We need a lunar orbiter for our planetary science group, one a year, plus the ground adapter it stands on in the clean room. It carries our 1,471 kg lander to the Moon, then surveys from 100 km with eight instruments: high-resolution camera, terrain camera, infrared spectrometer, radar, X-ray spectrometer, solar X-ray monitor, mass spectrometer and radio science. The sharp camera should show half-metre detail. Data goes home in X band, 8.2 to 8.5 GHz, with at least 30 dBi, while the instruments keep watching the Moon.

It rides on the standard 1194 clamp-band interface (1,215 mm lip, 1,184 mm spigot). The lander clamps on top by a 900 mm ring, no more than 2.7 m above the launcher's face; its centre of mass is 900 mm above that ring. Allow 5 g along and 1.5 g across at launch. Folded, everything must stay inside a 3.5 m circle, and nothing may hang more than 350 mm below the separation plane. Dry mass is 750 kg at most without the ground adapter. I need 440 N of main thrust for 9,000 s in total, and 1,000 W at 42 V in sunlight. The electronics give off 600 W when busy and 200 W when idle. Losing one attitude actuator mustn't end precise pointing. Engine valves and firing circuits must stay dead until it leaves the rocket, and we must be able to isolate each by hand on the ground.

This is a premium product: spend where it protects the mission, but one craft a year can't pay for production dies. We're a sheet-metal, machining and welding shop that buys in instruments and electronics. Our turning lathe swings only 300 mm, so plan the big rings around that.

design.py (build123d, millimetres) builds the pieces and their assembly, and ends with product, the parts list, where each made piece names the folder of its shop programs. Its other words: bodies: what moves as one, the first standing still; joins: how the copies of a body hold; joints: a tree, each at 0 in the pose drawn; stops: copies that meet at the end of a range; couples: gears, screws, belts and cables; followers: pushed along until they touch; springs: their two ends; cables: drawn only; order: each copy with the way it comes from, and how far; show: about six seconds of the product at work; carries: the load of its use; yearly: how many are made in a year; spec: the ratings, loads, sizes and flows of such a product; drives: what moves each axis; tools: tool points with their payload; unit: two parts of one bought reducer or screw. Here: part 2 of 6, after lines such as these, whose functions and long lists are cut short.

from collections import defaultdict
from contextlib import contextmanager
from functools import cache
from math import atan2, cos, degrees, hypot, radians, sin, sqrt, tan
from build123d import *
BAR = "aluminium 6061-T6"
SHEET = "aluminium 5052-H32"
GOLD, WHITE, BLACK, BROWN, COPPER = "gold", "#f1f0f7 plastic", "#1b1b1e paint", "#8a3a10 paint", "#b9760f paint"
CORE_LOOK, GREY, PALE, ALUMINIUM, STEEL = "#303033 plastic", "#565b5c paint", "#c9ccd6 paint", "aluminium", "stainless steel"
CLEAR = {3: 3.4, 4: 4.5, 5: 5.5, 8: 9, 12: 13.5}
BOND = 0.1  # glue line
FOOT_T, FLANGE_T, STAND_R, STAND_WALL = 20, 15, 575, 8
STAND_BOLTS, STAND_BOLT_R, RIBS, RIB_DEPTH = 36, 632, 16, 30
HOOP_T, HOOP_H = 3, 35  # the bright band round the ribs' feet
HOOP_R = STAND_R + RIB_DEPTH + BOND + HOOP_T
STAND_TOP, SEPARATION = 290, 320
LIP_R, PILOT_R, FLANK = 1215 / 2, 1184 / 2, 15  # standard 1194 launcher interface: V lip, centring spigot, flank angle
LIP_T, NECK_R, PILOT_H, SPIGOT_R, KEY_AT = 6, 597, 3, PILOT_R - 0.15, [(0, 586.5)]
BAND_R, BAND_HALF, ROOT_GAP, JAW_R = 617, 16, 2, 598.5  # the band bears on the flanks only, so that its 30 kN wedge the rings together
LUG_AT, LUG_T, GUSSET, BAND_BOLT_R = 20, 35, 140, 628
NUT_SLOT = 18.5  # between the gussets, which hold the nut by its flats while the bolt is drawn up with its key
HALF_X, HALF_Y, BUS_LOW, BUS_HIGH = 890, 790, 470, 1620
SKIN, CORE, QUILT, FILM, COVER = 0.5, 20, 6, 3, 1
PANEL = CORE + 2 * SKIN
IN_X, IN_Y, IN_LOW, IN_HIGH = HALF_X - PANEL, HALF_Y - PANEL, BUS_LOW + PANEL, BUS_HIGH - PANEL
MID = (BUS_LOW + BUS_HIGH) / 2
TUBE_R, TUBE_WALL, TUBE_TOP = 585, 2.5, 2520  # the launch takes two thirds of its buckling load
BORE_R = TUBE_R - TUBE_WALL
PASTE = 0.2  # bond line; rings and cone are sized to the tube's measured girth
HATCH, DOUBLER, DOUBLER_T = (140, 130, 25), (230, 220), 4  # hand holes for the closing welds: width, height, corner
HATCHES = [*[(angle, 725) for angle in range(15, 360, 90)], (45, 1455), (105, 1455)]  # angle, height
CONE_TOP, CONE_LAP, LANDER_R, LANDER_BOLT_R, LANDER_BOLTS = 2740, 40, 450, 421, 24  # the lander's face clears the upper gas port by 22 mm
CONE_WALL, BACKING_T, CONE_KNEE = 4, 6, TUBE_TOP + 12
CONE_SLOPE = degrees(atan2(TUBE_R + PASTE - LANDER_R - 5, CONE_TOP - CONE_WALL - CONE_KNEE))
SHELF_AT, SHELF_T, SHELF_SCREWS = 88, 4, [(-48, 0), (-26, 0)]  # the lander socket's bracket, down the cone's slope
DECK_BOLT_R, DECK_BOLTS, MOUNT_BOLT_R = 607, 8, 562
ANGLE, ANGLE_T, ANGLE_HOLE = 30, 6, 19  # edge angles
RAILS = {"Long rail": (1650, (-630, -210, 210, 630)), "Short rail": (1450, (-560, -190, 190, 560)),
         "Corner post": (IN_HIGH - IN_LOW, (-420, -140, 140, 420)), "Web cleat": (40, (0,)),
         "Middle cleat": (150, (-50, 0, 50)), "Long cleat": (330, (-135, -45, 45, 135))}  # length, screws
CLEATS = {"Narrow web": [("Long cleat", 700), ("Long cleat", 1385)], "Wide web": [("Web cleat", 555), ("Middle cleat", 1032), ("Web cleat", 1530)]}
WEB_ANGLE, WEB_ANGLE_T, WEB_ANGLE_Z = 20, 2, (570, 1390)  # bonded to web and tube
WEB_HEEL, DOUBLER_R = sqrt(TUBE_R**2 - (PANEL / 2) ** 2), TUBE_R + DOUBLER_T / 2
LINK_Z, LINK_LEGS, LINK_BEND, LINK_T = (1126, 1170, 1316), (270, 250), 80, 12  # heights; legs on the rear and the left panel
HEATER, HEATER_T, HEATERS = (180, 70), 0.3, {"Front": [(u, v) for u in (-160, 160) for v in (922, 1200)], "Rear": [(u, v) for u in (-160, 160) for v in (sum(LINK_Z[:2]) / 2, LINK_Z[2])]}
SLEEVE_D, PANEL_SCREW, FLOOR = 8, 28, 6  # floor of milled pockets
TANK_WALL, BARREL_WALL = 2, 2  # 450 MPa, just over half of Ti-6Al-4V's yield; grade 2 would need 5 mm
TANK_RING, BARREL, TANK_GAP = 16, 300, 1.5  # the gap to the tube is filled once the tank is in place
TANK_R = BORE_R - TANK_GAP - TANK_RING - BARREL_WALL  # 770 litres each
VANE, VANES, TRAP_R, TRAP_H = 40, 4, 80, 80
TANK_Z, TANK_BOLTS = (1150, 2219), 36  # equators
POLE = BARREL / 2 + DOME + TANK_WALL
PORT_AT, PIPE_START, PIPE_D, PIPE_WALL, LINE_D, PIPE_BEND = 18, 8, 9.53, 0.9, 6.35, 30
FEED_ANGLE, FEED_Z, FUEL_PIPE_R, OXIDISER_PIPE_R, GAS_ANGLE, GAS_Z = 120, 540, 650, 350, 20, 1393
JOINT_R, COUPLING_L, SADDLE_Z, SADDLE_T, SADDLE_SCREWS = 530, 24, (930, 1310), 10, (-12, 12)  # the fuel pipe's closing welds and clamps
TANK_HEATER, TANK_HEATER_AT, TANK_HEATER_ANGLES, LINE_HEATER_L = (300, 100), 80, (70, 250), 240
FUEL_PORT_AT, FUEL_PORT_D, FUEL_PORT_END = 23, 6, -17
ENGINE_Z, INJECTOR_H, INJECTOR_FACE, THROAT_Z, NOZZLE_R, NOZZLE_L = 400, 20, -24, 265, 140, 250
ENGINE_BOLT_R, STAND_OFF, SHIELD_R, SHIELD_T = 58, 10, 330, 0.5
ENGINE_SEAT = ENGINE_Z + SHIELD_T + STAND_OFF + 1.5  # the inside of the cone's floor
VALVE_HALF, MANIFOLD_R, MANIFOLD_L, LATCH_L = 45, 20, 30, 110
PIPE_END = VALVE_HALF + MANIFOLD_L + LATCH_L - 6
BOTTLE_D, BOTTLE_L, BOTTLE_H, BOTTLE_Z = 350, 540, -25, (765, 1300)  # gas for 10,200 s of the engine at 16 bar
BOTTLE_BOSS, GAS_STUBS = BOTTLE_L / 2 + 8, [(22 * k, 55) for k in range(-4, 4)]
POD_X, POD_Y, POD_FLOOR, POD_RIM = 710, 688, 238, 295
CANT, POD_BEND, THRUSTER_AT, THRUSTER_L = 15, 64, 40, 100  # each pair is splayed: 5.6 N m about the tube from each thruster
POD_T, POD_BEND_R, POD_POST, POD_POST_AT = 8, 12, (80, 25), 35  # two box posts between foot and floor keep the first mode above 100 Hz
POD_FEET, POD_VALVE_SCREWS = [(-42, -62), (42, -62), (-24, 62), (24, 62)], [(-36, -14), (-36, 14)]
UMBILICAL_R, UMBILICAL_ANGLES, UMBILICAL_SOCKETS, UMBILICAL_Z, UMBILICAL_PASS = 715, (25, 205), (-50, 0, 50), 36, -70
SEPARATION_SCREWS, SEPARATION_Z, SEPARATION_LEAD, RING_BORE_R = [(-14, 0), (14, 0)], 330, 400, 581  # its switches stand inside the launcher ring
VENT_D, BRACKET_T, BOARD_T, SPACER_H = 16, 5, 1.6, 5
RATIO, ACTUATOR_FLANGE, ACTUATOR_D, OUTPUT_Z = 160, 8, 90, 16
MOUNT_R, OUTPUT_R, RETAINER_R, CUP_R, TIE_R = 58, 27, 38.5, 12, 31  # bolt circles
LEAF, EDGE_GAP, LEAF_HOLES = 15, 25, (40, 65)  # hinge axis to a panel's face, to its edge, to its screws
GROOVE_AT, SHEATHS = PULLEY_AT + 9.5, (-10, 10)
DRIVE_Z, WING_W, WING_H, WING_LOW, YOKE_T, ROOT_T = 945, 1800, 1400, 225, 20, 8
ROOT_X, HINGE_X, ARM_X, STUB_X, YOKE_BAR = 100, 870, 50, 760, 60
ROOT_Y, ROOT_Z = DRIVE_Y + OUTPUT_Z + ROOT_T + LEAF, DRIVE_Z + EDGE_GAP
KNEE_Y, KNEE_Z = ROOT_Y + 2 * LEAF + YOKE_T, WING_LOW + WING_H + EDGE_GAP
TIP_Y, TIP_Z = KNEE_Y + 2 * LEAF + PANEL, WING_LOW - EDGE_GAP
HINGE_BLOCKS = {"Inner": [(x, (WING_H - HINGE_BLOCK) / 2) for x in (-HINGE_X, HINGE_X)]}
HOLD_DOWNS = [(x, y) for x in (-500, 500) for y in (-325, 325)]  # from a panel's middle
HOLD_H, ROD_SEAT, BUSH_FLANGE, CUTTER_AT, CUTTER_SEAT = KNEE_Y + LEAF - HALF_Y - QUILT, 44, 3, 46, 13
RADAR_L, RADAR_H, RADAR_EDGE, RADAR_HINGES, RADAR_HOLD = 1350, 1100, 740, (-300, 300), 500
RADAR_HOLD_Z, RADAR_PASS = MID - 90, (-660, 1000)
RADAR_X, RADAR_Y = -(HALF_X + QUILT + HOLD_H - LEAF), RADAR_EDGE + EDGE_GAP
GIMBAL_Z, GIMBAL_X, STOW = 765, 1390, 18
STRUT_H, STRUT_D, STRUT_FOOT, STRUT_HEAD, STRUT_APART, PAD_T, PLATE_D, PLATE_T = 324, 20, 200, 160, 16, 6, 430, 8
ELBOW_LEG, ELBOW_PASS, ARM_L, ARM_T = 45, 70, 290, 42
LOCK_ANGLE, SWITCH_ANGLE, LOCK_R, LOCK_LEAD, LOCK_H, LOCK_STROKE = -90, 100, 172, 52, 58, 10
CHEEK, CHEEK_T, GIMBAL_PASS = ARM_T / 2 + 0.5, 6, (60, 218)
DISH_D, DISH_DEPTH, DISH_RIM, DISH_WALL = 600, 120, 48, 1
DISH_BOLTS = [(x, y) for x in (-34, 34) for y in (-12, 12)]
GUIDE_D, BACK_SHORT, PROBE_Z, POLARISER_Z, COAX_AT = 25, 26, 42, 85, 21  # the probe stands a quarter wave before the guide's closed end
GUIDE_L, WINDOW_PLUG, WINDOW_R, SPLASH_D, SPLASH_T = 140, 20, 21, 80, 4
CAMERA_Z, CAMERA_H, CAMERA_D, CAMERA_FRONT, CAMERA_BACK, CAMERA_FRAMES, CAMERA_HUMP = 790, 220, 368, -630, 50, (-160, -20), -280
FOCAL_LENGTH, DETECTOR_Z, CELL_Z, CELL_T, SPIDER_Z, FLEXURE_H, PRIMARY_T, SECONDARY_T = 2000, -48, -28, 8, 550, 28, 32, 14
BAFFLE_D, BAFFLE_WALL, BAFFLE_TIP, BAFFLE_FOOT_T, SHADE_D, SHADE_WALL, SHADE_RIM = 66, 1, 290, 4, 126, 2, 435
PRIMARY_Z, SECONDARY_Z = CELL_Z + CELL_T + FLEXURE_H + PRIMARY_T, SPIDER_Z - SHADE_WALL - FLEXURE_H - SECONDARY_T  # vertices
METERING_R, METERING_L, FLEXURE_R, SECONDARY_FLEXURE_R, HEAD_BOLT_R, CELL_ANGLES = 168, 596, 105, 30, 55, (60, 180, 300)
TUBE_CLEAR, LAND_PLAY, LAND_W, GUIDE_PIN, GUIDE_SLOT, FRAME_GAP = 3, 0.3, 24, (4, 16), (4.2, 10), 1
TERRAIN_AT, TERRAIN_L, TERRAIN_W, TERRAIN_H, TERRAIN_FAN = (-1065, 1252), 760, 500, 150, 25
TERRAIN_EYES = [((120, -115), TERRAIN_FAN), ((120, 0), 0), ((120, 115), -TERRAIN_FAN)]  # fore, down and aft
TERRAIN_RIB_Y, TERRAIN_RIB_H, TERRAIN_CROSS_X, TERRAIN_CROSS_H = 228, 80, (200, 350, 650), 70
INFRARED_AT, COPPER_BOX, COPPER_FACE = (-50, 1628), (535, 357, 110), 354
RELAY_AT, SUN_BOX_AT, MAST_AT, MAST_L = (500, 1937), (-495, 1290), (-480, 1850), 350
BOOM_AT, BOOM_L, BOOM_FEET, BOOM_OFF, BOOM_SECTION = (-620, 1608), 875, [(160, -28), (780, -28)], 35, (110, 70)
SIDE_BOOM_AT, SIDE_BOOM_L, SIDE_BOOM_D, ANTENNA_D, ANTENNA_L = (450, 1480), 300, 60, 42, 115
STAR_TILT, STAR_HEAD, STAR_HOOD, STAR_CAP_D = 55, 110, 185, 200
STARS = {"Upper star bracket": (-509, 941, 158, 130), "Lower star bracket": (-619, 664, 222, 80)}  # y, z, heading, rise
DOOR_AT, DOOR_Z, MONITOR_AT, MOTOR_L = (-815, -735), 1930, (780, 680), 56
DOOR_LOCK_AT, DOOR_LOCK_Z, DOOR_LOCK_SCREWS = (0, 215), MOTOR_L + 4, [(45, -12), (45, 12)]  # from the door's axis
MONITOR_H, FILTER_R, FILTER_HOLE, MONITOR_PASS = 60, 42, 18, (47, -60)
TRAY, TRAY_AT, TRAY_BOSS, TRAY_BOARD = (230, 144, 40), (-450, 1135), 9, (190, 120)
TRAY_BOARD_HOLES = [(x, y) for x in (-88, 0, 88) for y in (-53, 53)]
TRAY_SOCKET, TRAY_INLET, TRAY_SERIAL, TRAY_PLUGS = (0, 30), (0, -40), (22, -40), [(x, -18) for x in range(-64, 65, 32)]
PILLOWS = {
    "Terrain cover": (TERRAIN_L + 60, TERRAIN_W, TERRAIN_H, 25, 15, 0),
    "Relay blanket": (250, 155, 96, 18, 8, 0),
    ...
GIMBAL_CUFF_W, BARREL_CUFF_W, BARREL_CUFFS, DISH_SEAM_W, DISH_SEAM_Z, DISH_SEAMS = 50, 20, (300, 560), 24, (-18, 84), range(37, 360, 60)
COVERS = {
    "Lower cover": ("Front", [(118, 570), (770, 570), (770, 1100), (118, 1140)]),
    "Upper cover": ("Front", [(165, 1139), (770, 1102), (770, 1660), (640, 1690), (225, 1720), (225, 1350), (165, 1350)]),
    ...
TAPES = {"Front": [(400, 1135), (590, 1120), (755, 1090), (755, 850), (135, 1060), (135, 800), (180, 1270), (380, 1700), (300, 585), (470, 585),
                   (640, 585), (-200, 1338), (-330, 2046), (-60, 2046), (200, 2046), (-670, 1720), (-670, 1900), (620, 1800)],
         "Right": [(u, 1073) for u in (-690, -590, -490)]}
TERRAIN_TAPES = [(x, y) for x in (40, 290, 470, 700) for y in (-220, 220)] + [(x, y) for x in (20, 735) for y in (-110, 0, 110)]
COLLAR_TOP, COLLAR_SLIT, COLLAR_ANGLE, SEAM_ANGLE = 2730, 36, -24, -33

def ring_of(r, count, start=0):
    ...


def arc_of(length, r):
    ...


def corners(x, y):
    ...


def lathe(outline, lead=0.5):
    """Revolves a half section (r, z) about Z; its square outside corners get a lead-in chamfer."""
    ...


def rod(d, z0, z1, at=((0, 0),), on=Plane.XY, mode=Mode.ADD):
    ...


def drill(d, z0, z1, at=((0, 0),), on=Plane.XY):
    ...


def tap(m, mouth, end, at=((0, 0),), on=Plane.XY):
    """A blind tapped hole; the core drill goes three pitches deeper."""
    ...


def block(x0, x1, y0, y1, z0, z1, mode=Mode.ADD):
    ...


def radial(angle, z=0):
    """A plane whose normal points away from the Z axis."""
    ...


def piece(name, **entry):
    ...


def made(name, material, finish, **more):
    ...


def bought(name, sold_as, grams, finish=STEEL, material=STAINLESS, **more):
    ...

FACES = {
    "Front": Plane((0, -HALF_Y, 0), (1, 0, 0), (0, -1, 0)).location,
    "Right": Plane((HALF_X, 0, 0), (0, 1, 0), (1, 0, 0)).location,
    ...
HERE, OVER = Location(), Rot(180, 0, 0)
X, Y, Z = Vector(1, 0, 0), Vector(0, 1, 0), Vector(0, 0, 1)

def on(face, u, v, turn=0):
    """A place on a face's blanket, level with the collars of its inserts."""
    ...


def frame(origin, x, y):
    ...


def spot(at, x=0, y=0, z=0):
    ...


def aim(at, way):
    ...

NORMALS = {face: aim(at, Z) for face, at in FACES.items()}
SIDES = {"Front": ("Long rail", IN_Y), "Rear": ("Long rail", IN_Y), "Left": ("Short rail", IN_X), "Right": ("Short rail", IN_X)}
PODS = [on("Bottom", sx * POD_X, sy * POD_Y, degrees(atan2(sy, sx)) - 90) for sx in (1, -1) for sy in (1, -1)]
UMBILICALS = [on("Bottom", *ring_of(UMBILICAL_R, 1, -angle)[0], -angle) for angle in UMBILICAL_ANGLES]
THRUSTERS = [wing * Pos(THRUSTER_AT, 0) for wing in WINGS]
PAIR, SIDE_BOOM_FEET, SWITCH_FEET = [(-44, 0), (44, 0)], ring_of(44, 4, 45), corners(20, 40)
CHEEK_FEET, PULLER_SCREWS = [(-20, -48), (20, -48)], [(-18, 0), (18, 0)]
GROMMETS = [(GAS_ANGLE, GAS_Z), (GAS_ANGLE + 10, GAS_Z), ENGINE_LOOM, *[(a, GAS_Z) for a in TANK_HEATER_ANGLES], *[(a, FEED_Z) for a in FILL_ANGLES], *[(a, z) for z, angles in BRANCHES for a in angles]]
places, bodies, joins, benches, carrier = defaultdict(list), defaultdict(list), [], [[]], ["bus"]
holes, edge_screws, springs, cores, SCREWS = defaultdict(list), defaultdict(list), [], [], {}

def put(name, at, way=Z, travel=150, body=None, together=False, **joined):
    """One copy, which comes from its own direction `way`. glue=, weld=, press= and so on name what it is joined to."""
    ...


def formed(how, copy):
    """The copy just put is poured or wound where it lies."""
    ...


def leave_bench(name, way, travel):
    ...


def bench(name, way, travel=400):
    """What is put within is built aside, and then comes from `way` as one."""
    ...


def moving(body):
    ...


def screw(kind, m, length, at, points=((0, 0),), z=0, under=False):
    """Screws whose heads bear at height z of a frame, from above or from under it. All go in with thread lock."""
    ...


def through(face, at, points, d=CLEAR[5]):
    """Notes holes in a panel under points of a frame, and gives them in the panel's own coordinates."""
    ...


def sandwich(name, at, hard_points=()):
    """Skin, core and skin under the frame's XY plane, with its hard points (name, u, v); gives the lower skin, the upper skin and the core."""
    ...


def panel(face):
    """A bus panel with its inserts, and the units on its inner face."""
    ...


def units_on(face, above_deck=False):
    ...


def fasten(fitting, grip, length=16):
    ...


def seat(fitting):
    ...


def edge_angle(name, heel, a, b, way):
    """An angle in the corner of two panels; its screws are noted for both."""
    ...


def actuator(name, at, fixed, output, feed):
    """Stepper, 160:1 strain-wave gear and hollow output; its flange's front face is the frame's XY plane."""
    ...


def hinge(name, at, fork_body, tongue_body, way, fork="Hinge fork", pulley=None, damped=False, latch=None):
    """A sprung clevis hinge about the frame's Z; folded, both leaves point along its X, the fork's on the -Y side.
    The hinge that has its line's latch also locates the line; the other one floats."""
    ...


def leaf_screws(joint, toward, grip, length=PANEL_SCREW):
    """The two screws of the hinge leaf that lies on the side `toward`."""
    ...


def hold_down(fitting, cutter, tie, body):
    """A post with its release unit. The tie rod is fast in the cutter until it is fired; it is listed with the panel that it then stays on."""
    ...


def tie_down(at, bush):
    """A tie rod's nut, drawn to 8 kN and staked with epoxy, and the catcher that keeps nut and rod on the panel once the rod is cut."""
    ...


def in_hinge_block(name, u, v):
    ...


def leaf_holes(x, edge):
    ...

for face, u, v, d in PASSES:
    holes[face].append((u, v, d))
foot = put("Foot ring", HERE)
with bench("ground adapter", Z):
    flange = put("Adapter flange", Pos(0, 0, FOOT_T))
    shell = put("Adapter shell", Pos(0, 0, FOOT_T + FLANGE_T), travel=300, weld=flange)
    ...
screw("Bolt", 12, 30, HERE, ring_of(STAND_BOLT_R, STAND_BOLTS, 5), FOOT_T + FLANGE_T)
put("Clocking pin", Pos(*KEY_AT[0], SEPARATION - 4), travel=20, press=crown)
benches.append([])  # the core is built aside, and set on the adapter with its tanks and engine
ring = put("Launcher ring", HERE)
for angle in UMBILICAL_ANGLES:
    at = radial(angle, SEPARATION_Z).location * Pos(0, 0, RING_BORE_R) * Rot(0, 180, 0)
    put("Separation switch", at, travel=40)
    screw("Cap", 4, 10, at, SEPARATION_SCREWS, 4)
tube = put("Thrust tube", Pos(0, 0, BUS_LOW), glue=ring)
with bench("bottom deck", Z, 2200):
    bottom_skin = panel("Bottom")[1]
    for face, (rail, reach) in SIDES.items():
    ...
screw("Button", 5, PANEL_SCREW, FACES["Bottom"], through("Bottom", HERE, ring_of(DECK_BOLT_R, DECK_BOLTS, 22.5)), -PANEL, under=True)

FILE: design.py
for face, (_, reach) in SIDES.items():
    at, web = frame((0, 0, 0), NORMALS[face], Z) * Pos(0, 0, PANEL / 2), "Narrow web" if reach == IN_Y else "Wide web"
    holes[web] = [(reach - ANGLE_HOLE, z + s, CLEAR[5]) for name, z in CLEATS[web] for s in RAILS[name][1]]
    with bench(face.lower() + " web", Z, 2100):
        *web_skins, web_core = sandwich(web, at)
        joins.append([web_core, tube, "glue"])
        for name, z in CLEATS[web]:
            cleat = frame(spot(at, reach, z), -NORMALS[face], aim(at, Z))
            put(name, cleat, Y)
            for s in RAILS[name][1]:
                edge_screws[face] += through(face, cleat * Pos(0, 0, s), [(0, ANGLE_HOLE)])
        screw("Button", 5, PANEL_SCREW, at, [hole[:2] for hole in holes[web]], -PANEL, under=True)
    for side, skin in zip((-1, 1), web_skins):
        heel = spot(at, WEB_HEEL, sum(WEB_ANGLE_Z) / 2, (side - 1) * PANEL / 2)
        put("Web angle", frame(heel, NORMALS[face], aim(at, Z * side)), (X + Y).normalized(), 60, glue=[skin, tube])
for angle, z in HATCHES:
    put("Hatch doubler", Rot(0, 0, angle - arc_of(DOUBLER[0], DOUBLER_R) / 2) * Pos(0, 0, z - DOUBLER[1] / 2), X, 30, glue=tube)
put("Deck ring", Pos(0, 0, IN_HIGH), travel=1000, glue=tube)

# ---- tanks, engine and feed pipes
FEED = Rot(0, 0, FEED_ANGLE)
MANIFOLDS = [FEED * Rot(0, 0, turn) * Pos(VALVE_HALF + LATCH_L, 0, FEED_Z) * Rot(0, 90, 0) for turn in (0, 180)]  # fuel, oxidiser
FUEL_Z, OXIDISER_Z = (z - POLE - PORT_AT for z in TANK_Z[::-1])
OXIDISER_FEED, OXIDISER_JOINT = FEED * Rot(0, 0, 180), (FEED_Z + OXIDISER_Z) / 2
TANK_ANGLES = [(k + 0.5) * 360 / TANK_BOLTS for k in range(TANK_BOLTS)]
# Pipes as (radius, height). Each stub is welded on the bench; the closing welds lie by the hatches.
PIPES = {"Fuel stub": [(PIPE_START, FUEL_Z), (JOINT_R - 0.5, FUEL_Z)], "Fuel inlet": [(PIPE_END, FEED_Z), (JOINT_R - 0.5, FEED_Z)],
         "Fuel pipe": [(JOINT_R + 0.5, FUEL_Z), (FUEL_PIPE_R, FUEL_Z), (FUEL_PIPE_R, FEED_Z), (JOINT_R + 0.5, FEED_Z)],
         "Oxidiser pipe": [(PIPE_START, OXIDISER_Z), (OXIDISER_PIPE_R, OXIDISER_Z), (OXIDISER_PIPE_R, OXIDISER_JOINT + 0.5)],
         "Oxidiser inlet": [(PIPE_END, FEED_Z), (OXIDISER_PIPE_R, FEED_Z), (OXIDISER_PIPE_R, OXIDISER_JOINT - 0.5)]}


def tank(z):
    """A welded tank, whose vanes lead from pole to pole into a trap over the outlet; gives its ring and its outlet."""
    at, ports, domes, turns = Pos(0, 0, z), [], [], [Rot(0, 0, 360 / VANES * k) for k in range(VANES)]
    barrel = put("Tank barrel", at * Pos(0, 0, -BARREL / 2))
    girdle = put("Tank ring", at, travel=200, weld=barrel)  # drawn tight round the barrel before its ends are welded
    for turn in turns:
        put("Barrel vane", at * turn * Pos(TANK_R, 0.5, 0) * Rot(90, 0, 0), Y, 320, weld=barrel)
    for end, turn, port in ((HERE, FEED_ANGLE + 180 * (z == TANK_Z[0]), "Tank port"), (OVER, -GAS_ANGLE, "Gas port")):
        pole = at * end * Pos(0, 0, TANK_WALL - POLE)
        with bench(f"dome {z} {turn}", aim(pole, -Z), 200):
            dome = put("Tank dome", pole, weld=barrel)
            ports.append(put(port, pole * Pos(0, 0, -TANK_WALL) * Rot(0, 0, turn) * OVER, weld=dome))
            if end is HERE:
                put("Outlet trap", pole, travel=400, weld=dome)
            for vane in turns:
                put("Tank vane", pole * vane * Rot(90, 0, 0) * Pos(0, 0, -0.5), Y, 400, weld=dome)
        domes.append((pole, dome))
    pole, dome = domes[TANK_Z.index(z)]
    put("Tank blanket", pole, -Z, 250, glue=dome)
    for angle in TANK_HEATER_ANGLES:
        put("Tank heater", at * Rot(0, 0, angle) * Pos(0, 0, TANK_HEATER_AT * (1 if z == TANK_Z[0] else -1)), X, 20, glue=barrel)
    return girdle, ports[0]


def line_heater(pipe, feed, r, z, upright=False):
    formed("wound", put("Line heater", feed * Pos(r, 0, z) * Rot(0, 0 if upright else 90, 0), glue=pipe))


def hang(girdle, z):
    """The tube's holes are opened to match the ring's threads, and the gap is filled before the screws are tightened."""
    formed("poured", put("Tank shim", Pos(0, 0, z), glue=[girdle, tube]))
    for angle in TANK_ANGLES:
        screw("Button", 5, 12, radial(angle, z).location, z=TUBE_R)


def coupling(z, pipe):
    return put("Pipe coupling", FEED * Pos(JOINT_R, 0, z) * Rot(0, 90, 0), travel=30, weld=pipe)


with bench("engine on its cone", Z, 2600):
    at, feet = FEED * Pos(0, 0, ENGINE_Z), ring_of(ENGINE_BOLT_R, 4, 45)
    cone = put("Engine cone", Pos(0, 0, ENGINE_SEAT))
    for x, y in ring_of(MOUNT_BOLT_R, DECK_BOLTS):
        put("Clinch nut", Pos(x, y, BUS_LOW + 1.5), press=cone)
    for x, y in feet:
        put("Engine stand-off", at * Pos(x, y, SHIELD_T), -Z, 100)
    put("Heat shield", at * Pos(0, 0, SHIELD_T), -Z)
    with bench("engine", -Z):
        injector = put("Injector", at)
        put("Gallery ring", at, -Z, weld=injector)  # an electron-beam seam, 1 mm wide, at each edge; leak and flow tests follow
        put("Chamber", at, -Z, weld=injector)  # electron-beam welded
        put("Nozzle", Pos(0, 0, THROAT_Z - 1) * OVER, together=True)
    screw("Button", 5, 20, at, feet, ENGINE_SEAT - ENGINE_Z)
    with bench("engine valves", Z):
        valve, manifolds = put("Engine valve", at * Pos(0, 0, INJECTOR_H)), []
        for feed in MANIFOLDS:  # fill line and pods branch off on the tank's side: the latch valve and its filter serve the engine alone
            manifolds.append(put("Manifold", feed, weld=put("Latch valve", feed * Pos(0, 0, -LATCH_L), weld=valve)))
        inlet = put("Fuel inlet", FEED, X, 30, weld=manifolds[0])
        fuel_joints = [coupling(FEED_Z, inlet)]
        line_heater(inlet, FEED, 230, FEED_Z)
        inlet = put("Oxidiser inlet", OXIDISER_FEED, X, 30, weld=manifolds[1])
        oxidiser_joint = put("Pipe coupling", OXIDISER_FEED * Pos(OXIDISER_PIPE_R, 0, OXIDISER_JOINT), travel=30, weld=inlet)
        for name, x in (("Valve seal", FUEL_PORT_AT), ("Plenum seal", 0)):
            put(name, at * Pos(x, 0, INJECTOR_H + 0.6), -Z, 30)
    screw("Cap", 4, 12, at, [(0, -33), (0, 33)], INJECTOR_H + 5)
screw("Button", 5, 12, HERE, ring_of(MOUNT_BOLT_R, DECK_BOLTS), BUS_LOW - 8, under=True)
with bench("oxidiser tank", Z, 2000):
    girdle, outlet = tank(TANK_Z[0])
    line_heater(put("Oxidiser pipe", OXIDISER_FEED, X, 30, weld=[outlet, oxidiser_joint]), OXIDISER_FEED, 60, OXIDISER_Z)
hang(girdle, TANK_Z[0])
with bench("fuel tank", Z, 1000):
    girdle, outlet = tank(TANK_Z[1])
    fuel_joints.append(coupling(FUEL_Z, put("Fuel stub", FEED, X, 30, weld=outlet)))
hang(girdle, TANK_Z[1])
for z in (FEED_Z, FUEL_Z):
    put("Pipe grommet", radial(FEED_ANGLE, z).location * Pos(0, 0, TUBE_R), travel=20, press=tube)
for z in SADDLE_Z:
    put("Pipe saddle", FEED * Pos(0, 0, z), X, 80, glue=tube)
line_heater(put("Fuel pipe", FEED, X, 200, weld=fuel_joints), FEED, FUEL_PIPE_R, 1000, upright=True)
for z in SADDLE_Z:
    put("Pipe cap", FEED * Pos(0, 0, z), X, 30)
    screw("Cap", 4, 16, radial(FEED_ANGLE, z + SADDLE_T / 2).location, [(y, 0) for y in SADDLE_SCREWS], FUEL_PIPE_R + 9)
for angle, z in GROMMETS:
    put("Grommet", radial(angle, z).location * Pos(0, 0, TUBE_R), travel=20, press=tube)
leave_bench("core", Z, 500)
for turn in (0, 180):
    put("Clamp band", Rot(0, 0, turn) * Pos(0, 0, SEPARATION), Y, 700, clamp=[ring, crown])
for turn in (0, 180):  # a handling band, eased off by hand; the flight band, with its cutters and catchers, comes with the launcher's adapter
    at = Rot(0, 0, turn) * Pos(BAND_BOLT_R, 0, SEPARATION) * Rot(90, 0, 0)
    put("Band nut", at * OVER * Pos(0, 0, LUG_AT + LUG_T), travel=100)
    screw("Cap", 12, 130, at, z=LUG_AT + LUG_T)

# ---- Sun sensor under the deck
with bench("sun pod", (-X - Y).normalized(), 700):
    cowl = put("Sun sensor cowl", seat("sun pod"))
    put("Sun sensor", seat("sun pod") * Pos(0, 0, 175), glue=cowl)
fasten("sun pod", 5)

# ---- thruster pods: their pipes are welded on the bench, reach up through the deck, and are joined there while the bus is still open
for k, at in enumerate(PODS):
    rim = at * Pos(0, 0, BUS_LOW - QUILT - POD_RIM)
    sleeve = put("Pod sleeve", rim * OVER, -Z, 200, glue=quilts["Bottom"])
    with bench(f"pod {k}", -Z, 250):
        pod_foot = put("Pod foot", at)
        posts = [put("Pod post", at * Pos(0, y, POD_T), weld=pod_foot) for y in (-POD_POST_AT, POD_POST_AT)]
        put("Pod bracket", at, weld=posts)
        put("Pod shield", at)
        for wing in THRUSTERS:
            thruster = put("Thruster", at * wing * Pos(0, 0, -POD_T) * OVER)
            benches[-1][-1] = {"put": [thruster], "path": [list(aim(at * wing, Z * -(THRUSTER_L + POD_T + 3))), list(aim(at * wing, X * 150))]}
            put("Thruster cone", at * wing * Pos(0, 0, 2))
            screw("Cap", 3, 16, at * wing, [(0, -26), (0, 26)], 2)
            put("Nozzle cap", at * wing * Pos(0, 0, THRUSTER_L), press=thruster)
        put("Pod latch valve", at * Pos(0, 0, POD_T), -X)
        screw("Cap", 4, 16, at, POD_VALVE_SCREWS, under=True)
    fasten(f"pod {k}", POD_T, 20)
    put("Pod rim", rim, travel=160, glue=sleeve)

# ---- corner posts and side panels; their looms are plugged in from above, and the top deck closes the bus
for a in ("Front", "Rear"):
    for b in ("Left", "Right"):
        edge_angle("Corner post", NORMALS[a] * IN_Y + NORMALS[b] * IN_X + Z * MID, a, b, Z)
skins, inner_skins = {}, {}
TRAY_SEAT = FACES["Right"] * Pos(*TRAY_AT, -PANEL) * OVER
TRAY_HOLES = corners(TRAY[0] / 2 - TRAY_BOSS, TRAY[1] / 2 - TRAY_BOSS)
for face in ("Left", "Right", "Front", "Rear"):
    with bench(face.lower() + " panel", NORMALS[face]):
        inner_skins[face], skins[face], _ = panel(face)
        for u, v in HEATERS.get(face, []):
            put("Panel heater", FACES[face] * Pos(u, v, -PANEL) * OVER, travel=20, glue=inner_skins[face])
        if face == "Right":
            with bench("mechanism driver", -X):
                put("Driver tray", TRAY_SEAT)
                for x, y in TRAY_BOARD_HOLES:
                    put("Board spacer", TRAY_SEAT * Pos(x, y, FLOOR))
                put("Stepper board", TRAY_SEAT * Pos(0, 0, FLOOR + SPACER_H))
                screw("Cap", 3, 12, TRAY_SEAT, TRAY_BOARD_HOLES, FLOOR + SPACER_H + BOARD_T)
                with bench("driver lid", -X, 60):
                    lid = put("Driver lid", TRAY_SEAT * Pos(0, 0, TRAY[2]))
                    put("Driver socket", TRAY_SEAT * Pos(*TRAY_SOCKET, TRAY[2] + 2), travel=30, glue=lid)
                screw("Cap", 4, 10, TRAY_SEAT, TRAY_HOLES, TRAY[2] + 2)
            screw("Button", 5, PANEL_SCREW, FACES[face], through(face, TRAY_SEAT, TRAY_HOLES))
            for k in range(len(BOTTLE_Z)):  # their lines are welded to the helium module and tested while the panel lies on the bench
                at = seat(f"bottle {k}")
                axis = at * Pos(0, 0, BOTTLE_H) * Rot(0, 90, 0)
                with bench(f"bottle {k}", X):
                    put("Helium bottle", axis)
                    put("Bottle bracket", at * Pos(BOTTLE_BOSS, 0), X)
                    put("Bottle nut", axis * Pos(0, 0, BOTTLE_BOSS + 4), travel=30)
                    with bench(f"sliding end {k}", aim(at, -X), 60):
                        bracket = put("Bottle bracket", at * Rot(0, 0, 180) * Pos(BOTTLE_BOSS, 0))
                        put("Bottle bush", axis * OVER * Pos(0, 0, BOTTLE_BOSS), -Z, 30, press=bracket)
                fasten(f"bottle {k}", 4)
    screw("Button", 5, PANEL_SCREW, FACES[face], edge_screws.pop(face))
for z in LINK_Z:
    link = put("Corner heat pipe", Pos(-IN_X, IN_Y, z) * Rot(90, 0, 0), glue=[inner_skins["Left"], inner_skins["Rear"]])
    benches[-1][-1] = {"put": [link], "path": [[3, -3, 0], [0, 0, 700]]}
with bench("top deck", Z, 1000):
    skins["Top"] = panel("Top")[1]
    for face, (rail, reach) in SIDES.items():
        edge_angle(rail, NORMALS[face] * reach + Z * IN_HIGH, face, "Top", -Z)
    screw("Button", 5, PANEL_SCREW, FACES["Top"], edge_screws["Top"])
screw("Button", 5, PANEL_SCREW, FACES["Top"], through("Top", HERE, ring_of(DECK_BOLT_R, DECK_BOLTS, 22.5)))
for face in SIDES:
    screw("Button", 5, PANEL_SCREW, FACES[face], edge_screws[face])
units_on("Front", above_deck=True)

# ---- flat blankets, lander adapter and its collar
quilts |= {face: put(face + " blanket", FACES[face], travel=1200 if face == "Top" else 150, glue=skins[face]) for face in ("Top", "Left", "Right", "Front", "Rear")}
wrap = put("Tube blanket", Pos(0, 0, BUS_HIGH + QUILT), travel=1000, glue=tube)
put("Seam tape", Rot(0, 0, SEAM_ANGLE) * Pos(0, 0, BUS_HIGH + QUILT), X, glue=wrap)
CONE = Pos(0, 0, CONE_TOP - CONE_WALL) * OVER
SHELF = Rot(0, 0, FEED_ANGLE - 10) * Pos(LANDER_R + 5, 0, CONE_TOP - CONE_WALL) * Rot(0, 90 - CONE_SLOPE, 0) * Pos(SHELF_AT, 0, CONE_WALL)
SHELF_TOP = Pos(0, 0, SHELF_T / 2) * Rot(0, CONE_SLOPE - 90, 0) * Pos(22, 0, SHELF_T / 2)  # level, under and outside the lander's clamp band
with bench("lander adapter", Z, 300):
    cone = put("Adapter cone", CONE, -Z, 300, glue=tube)
    put("Lander ring", Pos(0, 0, CONE_TOP))
    put("Backing ring", CONE, travel=300)
    screw("Button", 8, 20, CONE, ring_of(LANDER_BOLT_R, LANDER_BOLTS), BACKING_T)
    shelf = put("Socket bracket", SHELF)
    screw("Button", 5, 8, SHELF, SHELF_SCREWS, -CONE_WALL, under=True)
    put("Lander socket", SHELF * SHELF_TOP, glue=shelf)
for turn in (0, 180):
    put("Collar blanket", Rot(0, 0, COLLAR_ANGLE + turn) * Pos(0, 0, TUBE_TOP - CONE_LAP), Y, 700, glue=cone)
put("Front hood", FACES["Front"] * Pos(70, BUS_HIGH + QUILT + 190, -PANEL) * Rot(0, 180, 0), Y, 500, glue=inner_skins["Front"])

# ---- umbilical brackets under the deck: three arming plugs, and the sockets for ground power and the launcher
for k, at in enumerate(UMBILICALS):
    with bench(f"umbilical {k}", aim(at, X), 400):
        bracket = put("Umbilical bracket", at)
        for x in UMBILICAL_SOCKETS:
            put("Ground socket" if k else "Arming socket", at * Pos(x, 3, UMBILICAL_Z) * Rot(-90, 0, 0), travel=30, glue=bracket)
    fasten(f"umbilical {k}", 3)
for at in places["Arming socket"]:  # motors, valves, firing lines
    put("Arming plug", at, travel=30)

# ---- front face: cameras, infrared spectrometer, mast
CAMERA = seat("camera") * Pos(0, 0, CAMERA_H) * Rot(0, -90, 0)  # z looks at the Moon
SECONDARY_SCREWS = ring_of(SECONDARY_FLEXURE_R, 3, CELL_ANGLES[0])
with bench("camera", -Y):
    barrel = put("Camera tube", CAMERA * Pos(0, 0, -CAMERA_BACK))
    with bench("telescope", X, 700):  # collimated and focused by the spider's nuts before it goes in
        cell = CAMERA * Pos(0, 0, CELL_Z)
        put("Mirror cell", cell)
        put("Focal plane", cell * OVER)
        baffle_foot = put("Baffle foot", cell * Pos(0, 0, CELL_T))
        screw("Button", 5, 20, cell, ring_of(HEAD_BOLT_R, 3), CELL_T + BAFFLE_FOOT_T)
        flexures = [put("Mirror flexure", cell * Rot(0, 0, angle) * Pos(FLEXURE_R, 0, CELL_T)) for angle in CELL_ANGLES]
        screw("Cap", 4, 12, cell, ring_of(FLEXURE_R, 3, CELL_ANGLES[0]), under=True)
        put("Primary mirror", CAMERA * Pos(0, 0, PRIMARY_Z - PRIMARY_T), glue=flexures)
        put("Primary baffle", cell * Pos(0, 0, CELL_T + BAFFLE_FOOT_T), glue=baffle_foot)
        for x, y in ring_of(METERING_R, 3):
            put("Metering rod", cell * Pos(x, y))
            put("Nut", cell * Pos(x, y, CELL_T), travel=600)
            put("Nut", CAMERA * Pos(x, y, SPIDER_Z - 6.8), travel=40)
        with bench("spider", -X):
            hub = CAMERA * Pos(0, 0, SPIDER_Z) * OVER
            spider = put("Mirror spider", hub * OVER)
            put("Secondary shade", hub)
            flexures = [put("Mirror flexure", hub * Rot(0, 0, angle) * Pos(SECONDARY_FLEXURE_R, 0, SHADE_WALL)) for angle in CELL_ANGLES]
            screw("Cap", 4, 14, hub, SECONDARY_SCREWS, -CELL_T, under=True)
            put("Secondary mirror", hub * Pos(0, 0, SHADE_WALL + FLEXURE_H), glue=flexures)
        for x, y in ring_of(METERING_R, 3):
            put("Nut", CAMERA * Pos(x, y, SPIDER_Z + CELL_T), travel=30)
    for x in CAMERA_FRAMES:
        camera_frame = put("Camera frame", seat("camera") * Pos(x, 0), X, 300)
        formed("poured", put("Frame shim", CAMERA * Pos(0, 0, -x - BRACKET_T), glue=[camera_frame, barrel]))
    for angle in CELL_ANGLES:
        screw("Cap", 4, 10, cell * radial(angle, CELL_T / 2).location, z=CAMERA_D / 2)
    for angle in CELL_ANGLES:  # in their slots they centre the spider as it was collimated, and let the tube grow past it
        put("Guide pin", CAMERA * radial(angle, SPIDER_Z + CELL_T / 2).location * Pos(0, 0, CAMERA_D / 2 - GUIDE_PIN[1]), travel=30, glue=spider)
    sleeve = put("Barrel blanket", CAMERA * Pos(0, 0, -CAMERA_HUMP - 10), travel=400, glue=barrel)
    for z in BARREL_CUFFS:
        put("Barrel cuff", CAMERA * Pos(0, 0, z), travel=400, glue=sleeve)
fasten("camera", BRACKET_T)
hump = put("Camera blanket", seat("camera"), travel=600, glue=quilts["Front"])
put("Focal cover", seat("camera") * Pos(110 + FILM, 0, CAMERA_H + 65) * Rot(0, 90, 0), glue=hump)
put("Camera hood", CAMERA * Pos(0, -42, -CAMERA_FRONT - 18), glue=sleeve)
at = seat("terrain")
with bench("terrain camera", -Y):
    floor = put("Terrain bench", at)
    ribs = [put("Terrain rib", at * Pos(0, y + 1.5, 3) * Rot(90, 0, 0), Y, weld=floor) for y in (-TERRAIN_RIB_Y, TERRAIN_RIB_Y)]
    for x in TERRAIN_CROSS_X:
        put("Terrain cross rib", at * Plane.YZ.location * Pos(0, 3, x), Y, weld=[floor, *ribs])
    for xy, turn in TERRAIN_EYES:
        put("Terrain optics", at * Pos(*xy, 3) * Rot(0, 0, turn))
        screw("Button", 5, 10, at * Pos(*xy) * Rot(0, 0, turn), PAIR, under=True)
    put("Terrain electronics", at * Pos(500, 0, 3))
    screw("Button", 5, 10, at * Pos(500, 0), corners(110, 80), under=True)
fasten("terrain", 3)
cover = put("Terrain cover", at * Pos(TERRAIN_L / 2 - 30, 0), travel=200, glue=quilts["Front"])
put("Terrain blanket", at * Pos(TERRAIN_L + FILM, 0, 68) * Rot(0, 90, 0), travel=20, glue=cover)
for x, y in TERRAIN_TAPES:
    put("Tape tab", at * Pos(x, y, TERRAIN_H + FILM), glue=cover)
spectrometer = put("Infrared spectrometer", seat("infrared"))
fasten("infrared", 5)
put("Infrared sleeve", seat("infrared"), travel=400, glue=quilts["Front"])
put("Radiator box", seat("infrared") * Pos(0, 0, COPPER_FACE) * OVER, -Z, glue=spectrometer)
put("Lander relay", seat("relay"))
fasten("relay", 5)
wrap = put("Relay blanket", seat("relay"), glue=quilts["Front"])

put("Relay cover", seat("relay") * Pos(0, 0, PILLOWS["Relay blanket"][2] + FILM), glue=wrap)
with bench("mast", -Y):
    mast = put("Mast", seat("mast"))
    head = put("Mast head", seat("mast") * Pos(0, MAST_L, 40) * Rot(-90, 0, 0), glue=mast)
    put("Mass spectrometer", seat("mast") * Pos(-30, MAST_L + 55, 40) * Rot(0, -90, 0), glue=head)
fasten("mast", 2, 12)
put("Edge bolster", on("Front", 835, 1085), glue=quilts["Front"])
put("Bottom bolster", on("Front", 505, 518), glue=quilts["Front"])
covers = {name: put(name, on(face, 0, 0), travel=30, glue=quilts[face]) for name, (face, _) in COVERS.items()}
for side, tabs in TAPES.items():
    for u, v in tabs:
        under = next(name for name, (face, outline) in COVERS.items() if face == side and Face(Wire.make_polygon(outline)).is_inside((u, v, 0)))
        put("Tape tab", on(side, u, v) * Pos(0, 0, COVER), travel=20, glue=covers[under])

# ---- right face: booms, star sensors
put("Bottle blanket", seat("bottle 1"), travel=250, glue=quilts["Right"])
put("Sun sensor unit", seat("sun box"))
fasten("sun box", 5)
wrap = put("Sun box blanket", seat("sun box"), glue=quilts["Right"])
put("Sun box cover", seat("sun box") * Pos(-PILLOWS["Sun box blanket"][0] / 2 - FILM, 0, 60) * Rot(0, -90, 0), travel=30, glue=wrap)
for k in range(2):
    put("Hoist plate", seat(f"hoist {k}"))
    fasten(f"hoist {k}", BRACKET_T)
put("Corner bolster", on("Right", -758, 950), glue=quilts["Right"])
put("Sensor cover", on("Right", -672, 950), glue=quilts["Right"])
put("Relay aerial", seat("relay aerial"))
fasten("relay aerial", 5)
put("Corner cap", on("Left", 730, 1562), glue=quilts["Left"])
at = seat("boom")
for x, y in BOOM_FEET:
    put("Boom foot", at * Pos(x, y))
with bench("boom", X):
    boom = put("Antenna boom", at * Pos(0, 0, BOOM_OFF))
    tip = at * Pos(0, 0, BOOM_OFF + BOOM_SECTION[1] / 2) * Rot(0, -90, 0)
    head = put("Boom head", tip, glue=boom)
    for y in (-35, 100):
        put("Helix antenna", tip * Pos(0, y, 115), glue=head)
fasten("boom", BOOM_OFF + 2, 50)
at = seat("side boom")
boom_foot = put("Side boom foot", at)
fasten("side boom", 6)
with bench("side boom", X):
    boom = put("Side boom", at * Pos(0, 0, 6), glue=boom_foot)
    head = put("Side boom head", at * Pos(0, 0, 6 + SIDE_BOOM_L), glue=boom)
    for y in (-60, 60):
        put("Helix antenna", at * Pos(0, y, SIDE_BOOM_L + 46), glue=head)
star_seats = []
for name, (_, _, _, rise) in STARS.items():
    at = seat(name) * Pos(0, 0, BRACKET_T / 2) * Rot(0, STAR_TILT, 0) * Pos(-rise, 0, BRACKET_T / 2)
    star_seats.append(at)
    with bench(name.lower(), X):
        put(name, seat(name))
        put("Star sensor", at)
        screw("Button", 5, 12, at, corners(40, 40), -BRACKET_T, under=True)
        hood = put("Star hood", at * Pos(0, 0, STAR_HEAD + 1.5))
        screw("Cap", 3, 8, at, ring_of(36, 3), STAR_HEAD + 1.5)
    fasten(name, BRACKET_T)
    put("Star cap", at * Pos(0, 0, STAR_HEAD + 1.5 + STAR_HOOD), glue=hood)

# ---- dish: truss, azimuth and elevation actuators, arm and reflector
TRUSS = seat("gimbal")
AZIMUTH = TRUSS * Pos(0, 0, STRUT_H + PLATE_T + ACTUATOR_FLANGE)
ELEVATION = frame((GIMBAL_X, ACTUATOR_FLANGE - ELBOW_LEG, GIMBAL_Z), Z, X)
ARM = ELEVATION * Pos(0, 0, OUTPUT_Z) * Rot(0, 0, 180 + STOW)
DISH = ARM * Pos(ARM_L + DISH_WALL, 0, ARM_T / 2) * Rot(0, 90, 0) * Rot(0, 0, 90)
STRUT_LOW, STRUT_HIGH = (STRUT_FOOT + 8, STRUT_FOOT - 20), (STRUT_HEAD, STRUT_APART)
STRUT_LEAN = hypot(STRUT_LOW[0] - STRUT_HIGH[0], STRUT_LOW[1] - STRUT_HIGH[1])
with bench("truss", X):
    plate = put("Gimbal plate", TRUSS * Pos(0, 0, STRUT_H))
    for turn in range(0, 360, 90):
        struts = []
        for low, high in ((STRUT_LOW, STRUT_HIGH), (STRUT_LOW[::-1], STRUT_HIGH[::-1])):
            heading = degrees(atan2(high[1] - low[1], high[0] - low[0]))
            lean = degrees(atan2(STRUT_LEAN, STRUT_H - PAD_T))
            at = TRUSS * Rot(0, 0, turn) * Pos(*low, PAD_T) * Rot(0, 0, heading) * Rot(0, lean, 0)
            struts.append(put("Gimbal strut", at, -Z, weld=plate))
        put("Strut pad", TRUSS * Rot(0, 0, turn) * Pos(STRUT_FOOT, STRUT_FOOT), -Z, weld=struts)
fasten("gimbal", PAD_T)
wrap = put("Gimbal sleeve", TRUSS, travel=400, glue=quilts["Right"])
put("Gimbal cuff", TRUSS, glue=wrap)
LOCK, SWITCH = (TRUSS * Rot(0, 0, turn) * Pos(LOCK_R, 0, STRUT_H + PLATE_T) for turn in (LOCK_ANGLE, SWITCH_ANGLE))
LOCK_PIN = LOCK * Pos(0, 0, LOCK_H) * Rot(90, 0, 0) * Pos(0, 0, CHEEK + CHEEK_T)  # z: the way that it is pulled
CHEEKS = [LOCK, LOCK * Rot(0, 0, 180)]  # a sprung pad in the second presses the dish arm's seat on the cone of the pin in the first
LOCK_PAD = CHEEKS[1] * LOCK.inverse() * LOCK_PIN
with bench("launch lock", X):
    put("Lock cheek", CHEEKS[0])
    lock = [put("Pin puller", LOCK_PIN), put("Lock pin", LOCK_PIN, body="lock pin", together=True)]
    screw("Cap", 4, 10, LOCK_PIN, PULLER_SCREWS, 4)
screw("Button", 5, 14, CHEEKS[0], CHEEK_FEET, CHEEK_T)
put("Antenna switch", SWITCH)
screw("Button", 5, 12, SWITCH, SWITCH_FEET, 5)
with bench("azimuth actuator", X):
    actuator("dish azimuth", AZIMUTH, "bus", "gimbal", "Rotary joint")
screw("Button", 5, 16, AZIMUTH, ring_of(MOUNT_R, 4, 45))
with moving("gimbal"):
    put("Gimbal elbow", AZIMUTH * Pos(0, 0, OUTPUT_Z))
    screw("Button", 5, 12, AZIMUTH, ring_of(OUTPUT_R, 4, 45), OUTPUT_Z + BRACKET_T)
    with bench("elevation actuator", Y):
        actuator("dish elevation", ELEVATION, "gimbal", "dish", "Rotary joint")
    screw("Button", 5, 14, ELEVATION, ring_of(MOUNT_R, 4, 45))
    put("Gimbal cap", ELEVATION * Pos(0, 0, -ACTUATOR_FLANGE - BRACKET_T) * OVER, travel=200, glue="Gimbal elbow-1")
with moving("dish"):
    with bench("dish", Y):
        put("Dish arm", ARM)
        with bench("reflector", aim(DISH, Z)):
            reflector = put("Reflector", DISH)
            wrap = put("Dish blanket", DISH, -Z, glue=reflector)
            for angle in DISH_SEAMS:
                put("Dish seam", DISH * Rot(0, 0, angle), -Z, glue=wrap)
        with bench("feed", aim(DISH, Z)):
            horn = put("Feed horn", DISH)
            put("Feed probe", DISH * radial(0, PROBE_Z).location, travel=60, glue=horn)
            put("Polariser", DISH * Rot(0, 0, 45) * Pos(0, 1, POLARISER_Z) * Rot(90, 0, 0), Y, 90, glue=horn)
        screw("Cap", 4, 12, DISH, DISH_BOLTS, 4)
        window = put("Feed window", DISH * Pos(0, 0, GUIDE_L), glue=horn)
        put("Splash plate", DISH * Pos(0, 0, GUIDE_L), glue=window)
    screw("Button", 5, 12, ELEVATION, ring_of(OUTPUT_R, 4, 45), OUTPUT_Z + FLOOR)
put("Lock cheek", CHEEKS[1], -Y, 100)
screw("Button", 5, 14, CHEEKS[1], CHEEK_FEET, CHEEK_T)
put("Lock pad", LOCK_PAD, travel=30)
screw("Cap", 4, 10, LOCK_PAD, PULLER_SCREWS, 4)

# ---- top deck: X-ray spectrometer with its door, solar monitor with its filter wheel
DOOR = on("Top", *DOOR_AT) * Pos(0, 0, DOOR_Z - BUS_HIGH - QUILT)
DOOR_LOCK = DOOR * Pos(*DOOR_LOCK_AT, DOOR_LOCK_Z)
DOOR_PIN = DOOR_LOCK * Pos(0, 0, CHEEK_T) * Rot(0, 0, 90)  # its pilot stands in the shut door until it is fired
MONITOR = seat("monitor") * Pos(0, 3, MONITOR_H) * Rot(-90, 0, 0)
OUTPUT_PAIR, MOTOR_PAIR = [(-7, 0), (7, 0)], [(0, -11), (0, 11)]
with bench("x-ray spectrometer", Z, 500):
    put("X-ray spectrometer", seat("door"))
    put("Gearmotor", DOOR)
    put("Gearmotor output", DOOR, body="door", together=True)
    screw("Cap", 3, 10, DOOR, MOTOR_PAIR, -5, under=True)
    with moving("door"):
        put("Detector door", DOOR * Pos(0, 0, MOTOR_L))
        screw("Cap", 3, 6, DOOR, OUTPUT_PAIR, MOTOR_L + 1.5)
    with bench("door lock", Z, 60):
        put("Door lock plate", DOOR_LOCK)
        door_lock = [put("Pin puller", DOOR_PIN), put("Lock pin", DOOR_PIN, body="door pin", together=True)]
        screw("Cap", 4, 10, DOOR_PIN, PULLER_SCREWS, 4)
    screw("Button", 5, 14, DOOR_LOCK, DOOR_LOCK_SCREWS, CHEEK_T)
fasten("door", 5)
put("Monitor bracket", seat("monitor"))
fasten("monitor", 3)
put("Gearmotor", MONITOR)
put("Gearmotor output", MONITOR, body="filter wheel", together=True)
screw("Cap", 3, 8, MONITOR, MOTOR_PAIR, -3, under=True)
put("X-ray monitor", MONITOR * Pos(FILTER_R, 0))
screw("Cap", 3, 8, MONITOR * Pos(FILTER_R, 0), MOTOR_PAIR, -3, under=True)
with moving("filter wheel"):
    disc = put("Filter wheel", MONITOR * Pos(0, 0, MOTOR_L))
    screw("Cap", 3, 6, MONITOR, OUTPUT_PAIR, MOTOR_L + 2)
    for name, (x, y) in zip(("Beryllium filter", "Calibration source"), ring_of(FILTER_R, 3)[1:]):
        put(name, MONITOR * Pos(x, y, MOTOR_L + 2), glue=disc)

# ---- radar antenna, folded on the left face
RADAR = frame((RADAR_X - LEAF - PANEL, RADAR_EDGE - RADAR_L / 2, MID), -Y, Z)
RADAR_ROD = (RADAR_HOLD + RADAR_EDGE - RADAR_L / 2, RADAR_HOLD_Z - MID)
holes["Radar"] = [(h - RADAR_L / 2 - EDGE_GAP, z, CLEAR[5]) for h in LEAF_HOLES for z in RADAR_HINGES] + [(*RADAR_ROD, ROD_SEAT + 2 * BOND)]
hold_down("radar hold", "Radar cutter", "Radar rod", "radar")
radar_hinges = []
for k, z in enumerate(RADAR_HINGES):
    with bench(f"radar post {k}", -X):
        put("Radar post", seat(f"radar {k}"))
        radar_hinges.append(hinge(f"radar hinge {k}", frame((RADAR_X, RADAR_Y, MID + z), -Y, -X), "bus", "radar", -X, damped=k == 1, latch="radar latch" * k))
        leaf_screws(radar_hinges[-1], X, 3, 10)
    fasten(f"radar {k}", 3)
with moving("radar"):
    with bench("radar antenna", -X):
        face_skin, _, core = sandwich("Radar", RADAR)
        put("Patch array", RADAR * Pos(0, 0, -PANEL) * OVER, glue=face_skin)
        bush = put("Rod bush", RADAR * Pos(*RADAR_ROD), glue=core)
    for joint in radar_hinges:
        leaf_screws(joint, -X, PANEL)
    tie_down(RADAR * Pos(*RADAR_ROD, BUSH_FLANGE), bush)

# ---- wing: drive, yoke and two panels, folded on the rear face
DRIVE = seat("wing drive") * Pos(0, 0, ACTUATOR_FLANGE)
YOKE = frame((0, ROOT_Y + LEAF, 0), -X, Z)
INNER, OUTER = (frame((0, y + LEAF + PANEL, WING_LOW + WING_H / 2), -X, Z) for y in (KNEE_Y, TIP_Y))
with bench("wing actuator", Y):
    actuator("wing drive", DRIVE, "bus", "wing root", "Slip ring")
screw("Button", 5, 20, DRIVE, ring_of(MOUNT_R, 4, 45))
for k in range(len(HOLD_DOWNS)):
    hold_down(f"hold {k}", "Rod cutter", "Hold-down rod", "outer panel")
for name, edges in (("Inner", (-1, 1)), ("Outer", (-1,))):
    holes[name] = [hole for x in (-HINGE_X, HINGE_X) for edge in edges for hole in leaf_holes(x, edge)] + [(x, y, ROD_SEAT + 2 * BOND) for x, y in HOLD_DOWNS]
SHEATH_STOPS = (Pos(-ROOT_X - GROOVE_AT, ROOT_Y + 12, ROOT_Z + EDGE_GAP + YOKE_BAR), Pos(-HINGE_X - GROOVE_AT, KNEE_Y - 10, KNEE_Z - EDGE_GAP - YOKE_BAR - 3))
with bench("yoke with its hinges", Y):
    with moving("yoke"):
        heel = put("Yoke heel", YOKE * Pos(0, ROOT_Z + EDGE_GAP + YOKE_BAR / 2))
        arms = [put("Yoke arm", YOKE * Pos(x, ROOT_Z + EDGE_GAP + YOKE_BAR), weld=heel) for x in (-ARM_X, ARM_X)]
        bar = put("Yoke bar", YOKE * Pos(0, KNEE_Z - EDGE_GAP - YOKE_BAR / 2), weld=arms)
        stub = put("Yoke stub", YOKE * Pos(STUB_X, KNEE_Z - EDGE_GAP - YOKE_BAR - 400), weld=bar)
        put("Sheath stop", SHEATH_STOPS[0], weld=heel)
        put("Sheath stop", SHEATH_STOPS[1], -Z, weld=bar)
        for side in (-1, 1):
            put("Yoke plug", places["Yoke heel"][0] * Pos(side * ROOT_X, 0), X * side, 70, glue=heel)
            put("Yoke plug", places["Yoke bar"][0] * Rot(0, 0, 180) * Pos(side * HINGE_X, 0), X * side, 70, glue=bar)
        put("Sun sensor", YOKE * Pos(STUB_X, KNEE_Z - 460, YOKE_T), glue=stub)
    root_hinges = [hinge("root hinge a", frame((-ROOT_X, ROOT_Y, ROOT_Z), Z, Y), "wing root", "yoke", -Y, "Root fork", "Root pulley"),
                   hinge("root hinge b", frame((ROOT_X, ROOT_Y, ROOT_Z), Z, -Y), "yoke", "wing root", -Y, "Root fork", damped=True, latch="root latch")]
    knee_hinges = [hinge("knee hinge a", frame((HINGE_X, KNEE_Y, KNEE_Z), -Z, Y), "yoke", "inner panel", Y, pulley="Pulley", latch="knee latch"),
                   hinge("knee hinge b", frame((-HINGE_X, KNEE_Y, KNEE_Z), -Z, -Y), "inner panel", "yoke", Y, pulley="Pulley")]
    with moving("yoke"):
        for joint in root_hinges:
            leaf_screws(joint, Y, YOKE_T)
        for joint in knee_hinges:
            leaf_screws(joint, -Y, YOKE_T)
    with moving("wing root"):
        put("Root plate", DRIVE * Pos(0, 0, OUTPUT_Z), -Z)
        for joint in root_hinges:
            leaf_screws(joint, -Y, ROOT_T, 16)
with moving("wing root"):
    screw("Button", 5, 16, DRIVE, ring_of(OUTPUT_R, 4, 45), OUTPUT_Z + ROOT_T)
with moving("inner panel"):
    with bench("inner panel", Y):
        cell_skin, _, core = sandwich("Inner", INNER, [("Hinge block", x, y) for x, y in HINGE_BLOCKS["Inner"]])
        put("Solar cells", INNER * Pos(0, 0, -PANEL) * OVER, glue=cell_skin)
        for x, y in HOLD_DOWNS:
            spacer = put("Panel spacer", INNER * Pos(x, y), glue=core)
            put("Kick-off spring", INNER * Pos(x, y, 2 * LEAF), travel=20, glue=spacer)
        tip_hinges = [hinge("tip hinge a", frame((-HINGE_X, TIP_Y, TIP_Z), Z, Y), "inner panel", "outer panel", Y, damped=True, latch="tip latch"),
                      hinge("tip hinge b", frame((HINGE_X, TIP_Y, TIP_Z), Z, -Y), "outer panel", "inner panel", Y, pulley="Pulley")]
        for joint in tip_hinges:
            leaf_screws(joint, -Y, PANEL)
    for joint in knee_hinges:
        leaf_screws(joint, Y, PANEL)
with moving("outer panel"):
    with bench("outer panel", Y):
        _, cell_skin, core = sandwich("Outer", OUTER)
        put("Solar cells", OUTER, glue=cell_skin)
        bushes = [put("Rod bush", OUTER * Pos(x, y), glue=core) for x, y in HOLD_DOWNS]
    for joint in tip_hinges:
        leaf_screws(joint, Y, PANEL)
    for (x, y), bush in zip(HOLD_DOWNS, bushes):
        tie_down(OUTER * Pos(x, y, BUSH_FLANGE), bush)

# ---- a sleeve in the core under each screw that passes through a sandwich
for name, at, core, body, step in cores:
    benches.append([step])
    for u, v, d in holes[name]:
        if d == CLEAR[5] and not in_hinge_block(name, u, v):
            put("Sleeve", at * Pos(u, v, SKIN - PANEL), body=body, together=True, glue=core)
    benches.pop()


# ================================================================ ground adapter, clamp band, tube
STAND_BOLT_RING = ring_of(STAND_BOLT_R, STAND_BOLTS, 5)


@made("Foot ring", BAR, ALUMINIUM)
def make_foot_ring():
    with BuildPart() as p:
        lathe([(570, 0), (657, 0), (657, FOOT_T), (570, FOOT_T)], 0)
        drill(12, 0, FOOT_T, STAND_BOLT_RING)
    return p.part


@made("Adapter flange", SHEET, ALUMINIUM)
def make_adapter_flange():
    with BuildPart() as p:
        lathe([(555, 0), (652, 0), (652, FLANGE_T), (555, FLANGE_T)], 0)
        drill(CLEAR[12], 0, FLANGE_T, STAND_BOLT_RING)
    return p.part


def shell(outer_r, t, height):
    with BuildSketch() as section:
        Circle(outer_r)
        Circle(outer_r - t, mode=Mode.SUBTRACT)
    extrude(section.sketch, height)


@made("Adapter shell", SHEET, BROWN)
def make_adapter_shell():
    with BuildPart() as p:
        shell(STAND_R, STAND_WALL, STAND_TOP - FOOT_T - FLANGE_T)
    return p.part


@made("Adapter hoop", SHEET, ALUMINIUM)
def make_adapter_hoop():
    with BuildPart() as p:
        shell(HOOP_R, HOOP_T, HOOP_H)
    return p.part


@made("Adapter rib", SHEET, BROWN)
def make_adapter_rib():
    with BuildPart() as p:
        block(0, RIB_DEPTH, 0, STAND_TOP - FOOT_T - FLANGE_T, 0, 10)
    return p.part


def flank(r):
    """How far the V lip's flank lies from the separation plane at a radius."""
    return LIP_T + (LIP_R - r) * tan(radians(FLANK))


def lip(way):
    """The V lip that the clamp band grips, above or under the separation plane."""
    return [(LIP_R, SEPARATION), (LIP_R, SEPARATION + way * LIP_T), (NECK_R, SEPARATION + way * flank(NECK_R))]


@made("Adapter ring", BAR, BROWN)
def make_adapter_ring():
    top = SEPARATION + PILOT_H
    with BuildPart() as p:  # its spigot centres the craft, and a dowel clocks it
        lathe([*lip(-1), (NECK_R, STAND_TOP + 10), (607, STAND_TOP + 10), (607, STAND_TOP), (562, STAND_TOP), (562, STAND_TOP + 10), (581, STAND_TOP + 12),
               (581, top), (SPIGOT_R - 1, top), (SPIGOT_R, top - 1), (SPIGOT_R, SEPARATION)], 0)
        drill(5, SEPARATION - 4, top, KEY_AT)
    return p.part


@piece("Clocking pin", bought="ISO2338 5x14")
def make_clocking_pin():
    return sleeve_of(0, 2.5, 0, 14, 0.5)


BAND_GAP = 1.5  # degrees at each end


@bought("Clamp band", "ground-handling V-band clamp half for the 1194 launcher interface, with gusseted end fittings for M12, for 30 kN of tension", 2600, ALUMINIUM, "aluminium 7075-T6")
def make_clamp_band():
    root, outside = LIP_R + ROOT_GAP, BAND_BOLT_R + 14
    heel = sqrt((BAND_R - 3) ** 2 - GUSSET**2)
    with BuildPart() as p:
        with BuildSketch(Plane.XZ.rotated((0, 0, BAND_GAP))):
            Polygon((JAW_R, -BAND_HALF), (BAND_R, -BAND_HALF), (BAND_R, BAND_HALF), (JAW_R, BAND_HALF),
                    (JAW_R, flank(JAW_R)), (root, flank(root)), (root, -flank(root)), (JAW_R, -flank(JAW_R)), align=None)
        revolve(axis=Axis.Z, revolution_arc=180 - 2 * BAND_GAP)
        with BuildSketch() as lugs:
            Polygon((BAND_R - 5, LUG_AT), (outside, LUG_AT), (outside, LUG_AT + LUG_T), (BAND_R - 5, LUG_AT + LUG_T), align=None)
            mirror(about=Plane.YZ)
        extrude(lugs.sketch, BAND_HALF, both=True)
        with BuildSketch(*[Plane.XY.offset(z) for z in (-BAND_HALF, NUT_SLOT / 2)]) as gussets:
            Polygon((BAND_R - 5, LUG_AT + LUG_T), (outside, LUG_AT + LUG_T), (heel, GUSSET), align=None)
            mirror(about=Plane.YZ)
        extrude(gussets.sketch, BAND_HALF - NUT_SLOT / 2, dir=Z)
        rod(9, -BAND_HALF - 6, BAND_HALF + 6, ring_of(BAND_R - 4.7, 12, 15)[:6])  # the screws of its V shoes
        drill(CLEAR[12], LUG_AT, LUG_AT + LUG_T, [(0, -BAND_BOLT_R), (0, BAND_BOLT_R)], Plane.ZX)
    return p.part


def nut(m, across, height):
    with BuildPart() as p:
        with BuildSketch():
            RegularPolygon(across / 2, 6, major_radius=False)
            Circle(m / 2, mode=Mode.SUBTRACT)
        extrude(amount=height)
    return p.part


@piece("Nut", bought="ISO4032 M8")
def make_nut():
    return nut(8, 13, 6.8)


@piece("Band nut", bought="ISO4032 M12")
def make_band_nut():
    return nut(12, 18, 10.8)


@made("Launcher ring", BAR, GREY)
def make_launcher_ring():
    spigot, recess = BORE_R - PASTE, SEPARATION + PILOT_H + 1
    with BuildPart() as p:  # its wall runs from the tube to just over the separation face
        lathe([*lip(1), (NECK_R, SEPARATION + 20), (TUBE_R, BUS_LOW - 8), (621, BUS_LOW - 8), (621, BUS_LOW), (spigot, BUS_LOW), (spigot, BUS_LOW + 43),
               (spigot - 1, BUS_LOW + 45), (578.5, BUS_LOW + 45), (578.5, BUS_LOW), (551, BUS_LOW), (551, BUS_LOW - 8), (TUBE_R - 4, BUS_LOW - 8),
               (NECK_R - 4, SEPARATION + 20), (RING_BORE_R, SEPARATION + 16), (RING_BORE_R, recess), (PILOT_R, recess), (PILOT_R, SEPARATION)], 0)
        drill(5, BUS_LOW - 8, BUS_LOW, ring_of(DECK_BOLT_R, DECK_BOLTS, 22.5))
        drill(CLEAR[5], BUS_LOW - 8, BUS_LOW, ring_of(MOUNT_BOLT_R, DECK_BOLTS))
        drill(5.2, recess, recess + 8, KEY_AT)
        for angle in UMBILICAL_ANGLES:
            tap(4, RING_BORE_R - 1, RING_BORE_R + 8, SEPARATION_SCREWS, radial(angle, SEPARATION_Z))
            drill(6, TUBE_R - 5, NECK_R, on=radial(angle, SEPARATION_LEAD))
    return p.part


@bought("Separation switch", "sealed plunger switch, two poles, 42 V 5 A, 6 mm of travel", 40, GREY)
def make_separation_switch():
    back = RING_BORE_R - sqrt(RING_BORE_R**2 - 19**2)
    with BuildPart() as p:  # drawn pressed in by the adapter's flange
        block(-19, 19, -5, 5, back, 4)
        block(-9, 9, -18, 14, 3, 20)
        rod(6, STAND_TOP + 11.3 - SEPARATION_Z, -18, [(10, 0)], Plane.ZX)
        drill(CLEAR[4], 0, 4, SEPARATION_SCREWS)
    return p.part


# angle, height, diameter: tank screws, fuel pipe, grommets
TUBE_HOLES = [*[(a, z, CLEAR[5]) for a in TANK_ANGLES for z in TANK_Z], *[(a, z, 14) for a, z in ((FEED_ANGLE, FUEL_Z), (FEED_ANGLE, FEED_Z), *GROMMETS)]]


def grommet(bore):
    with BuildPart() as p:
        lathe([(bore / 2, -5), (7.2, -5), (7.2, 0), (9, 0), (9, 2), (bore / 2, 2)])
    return p.part
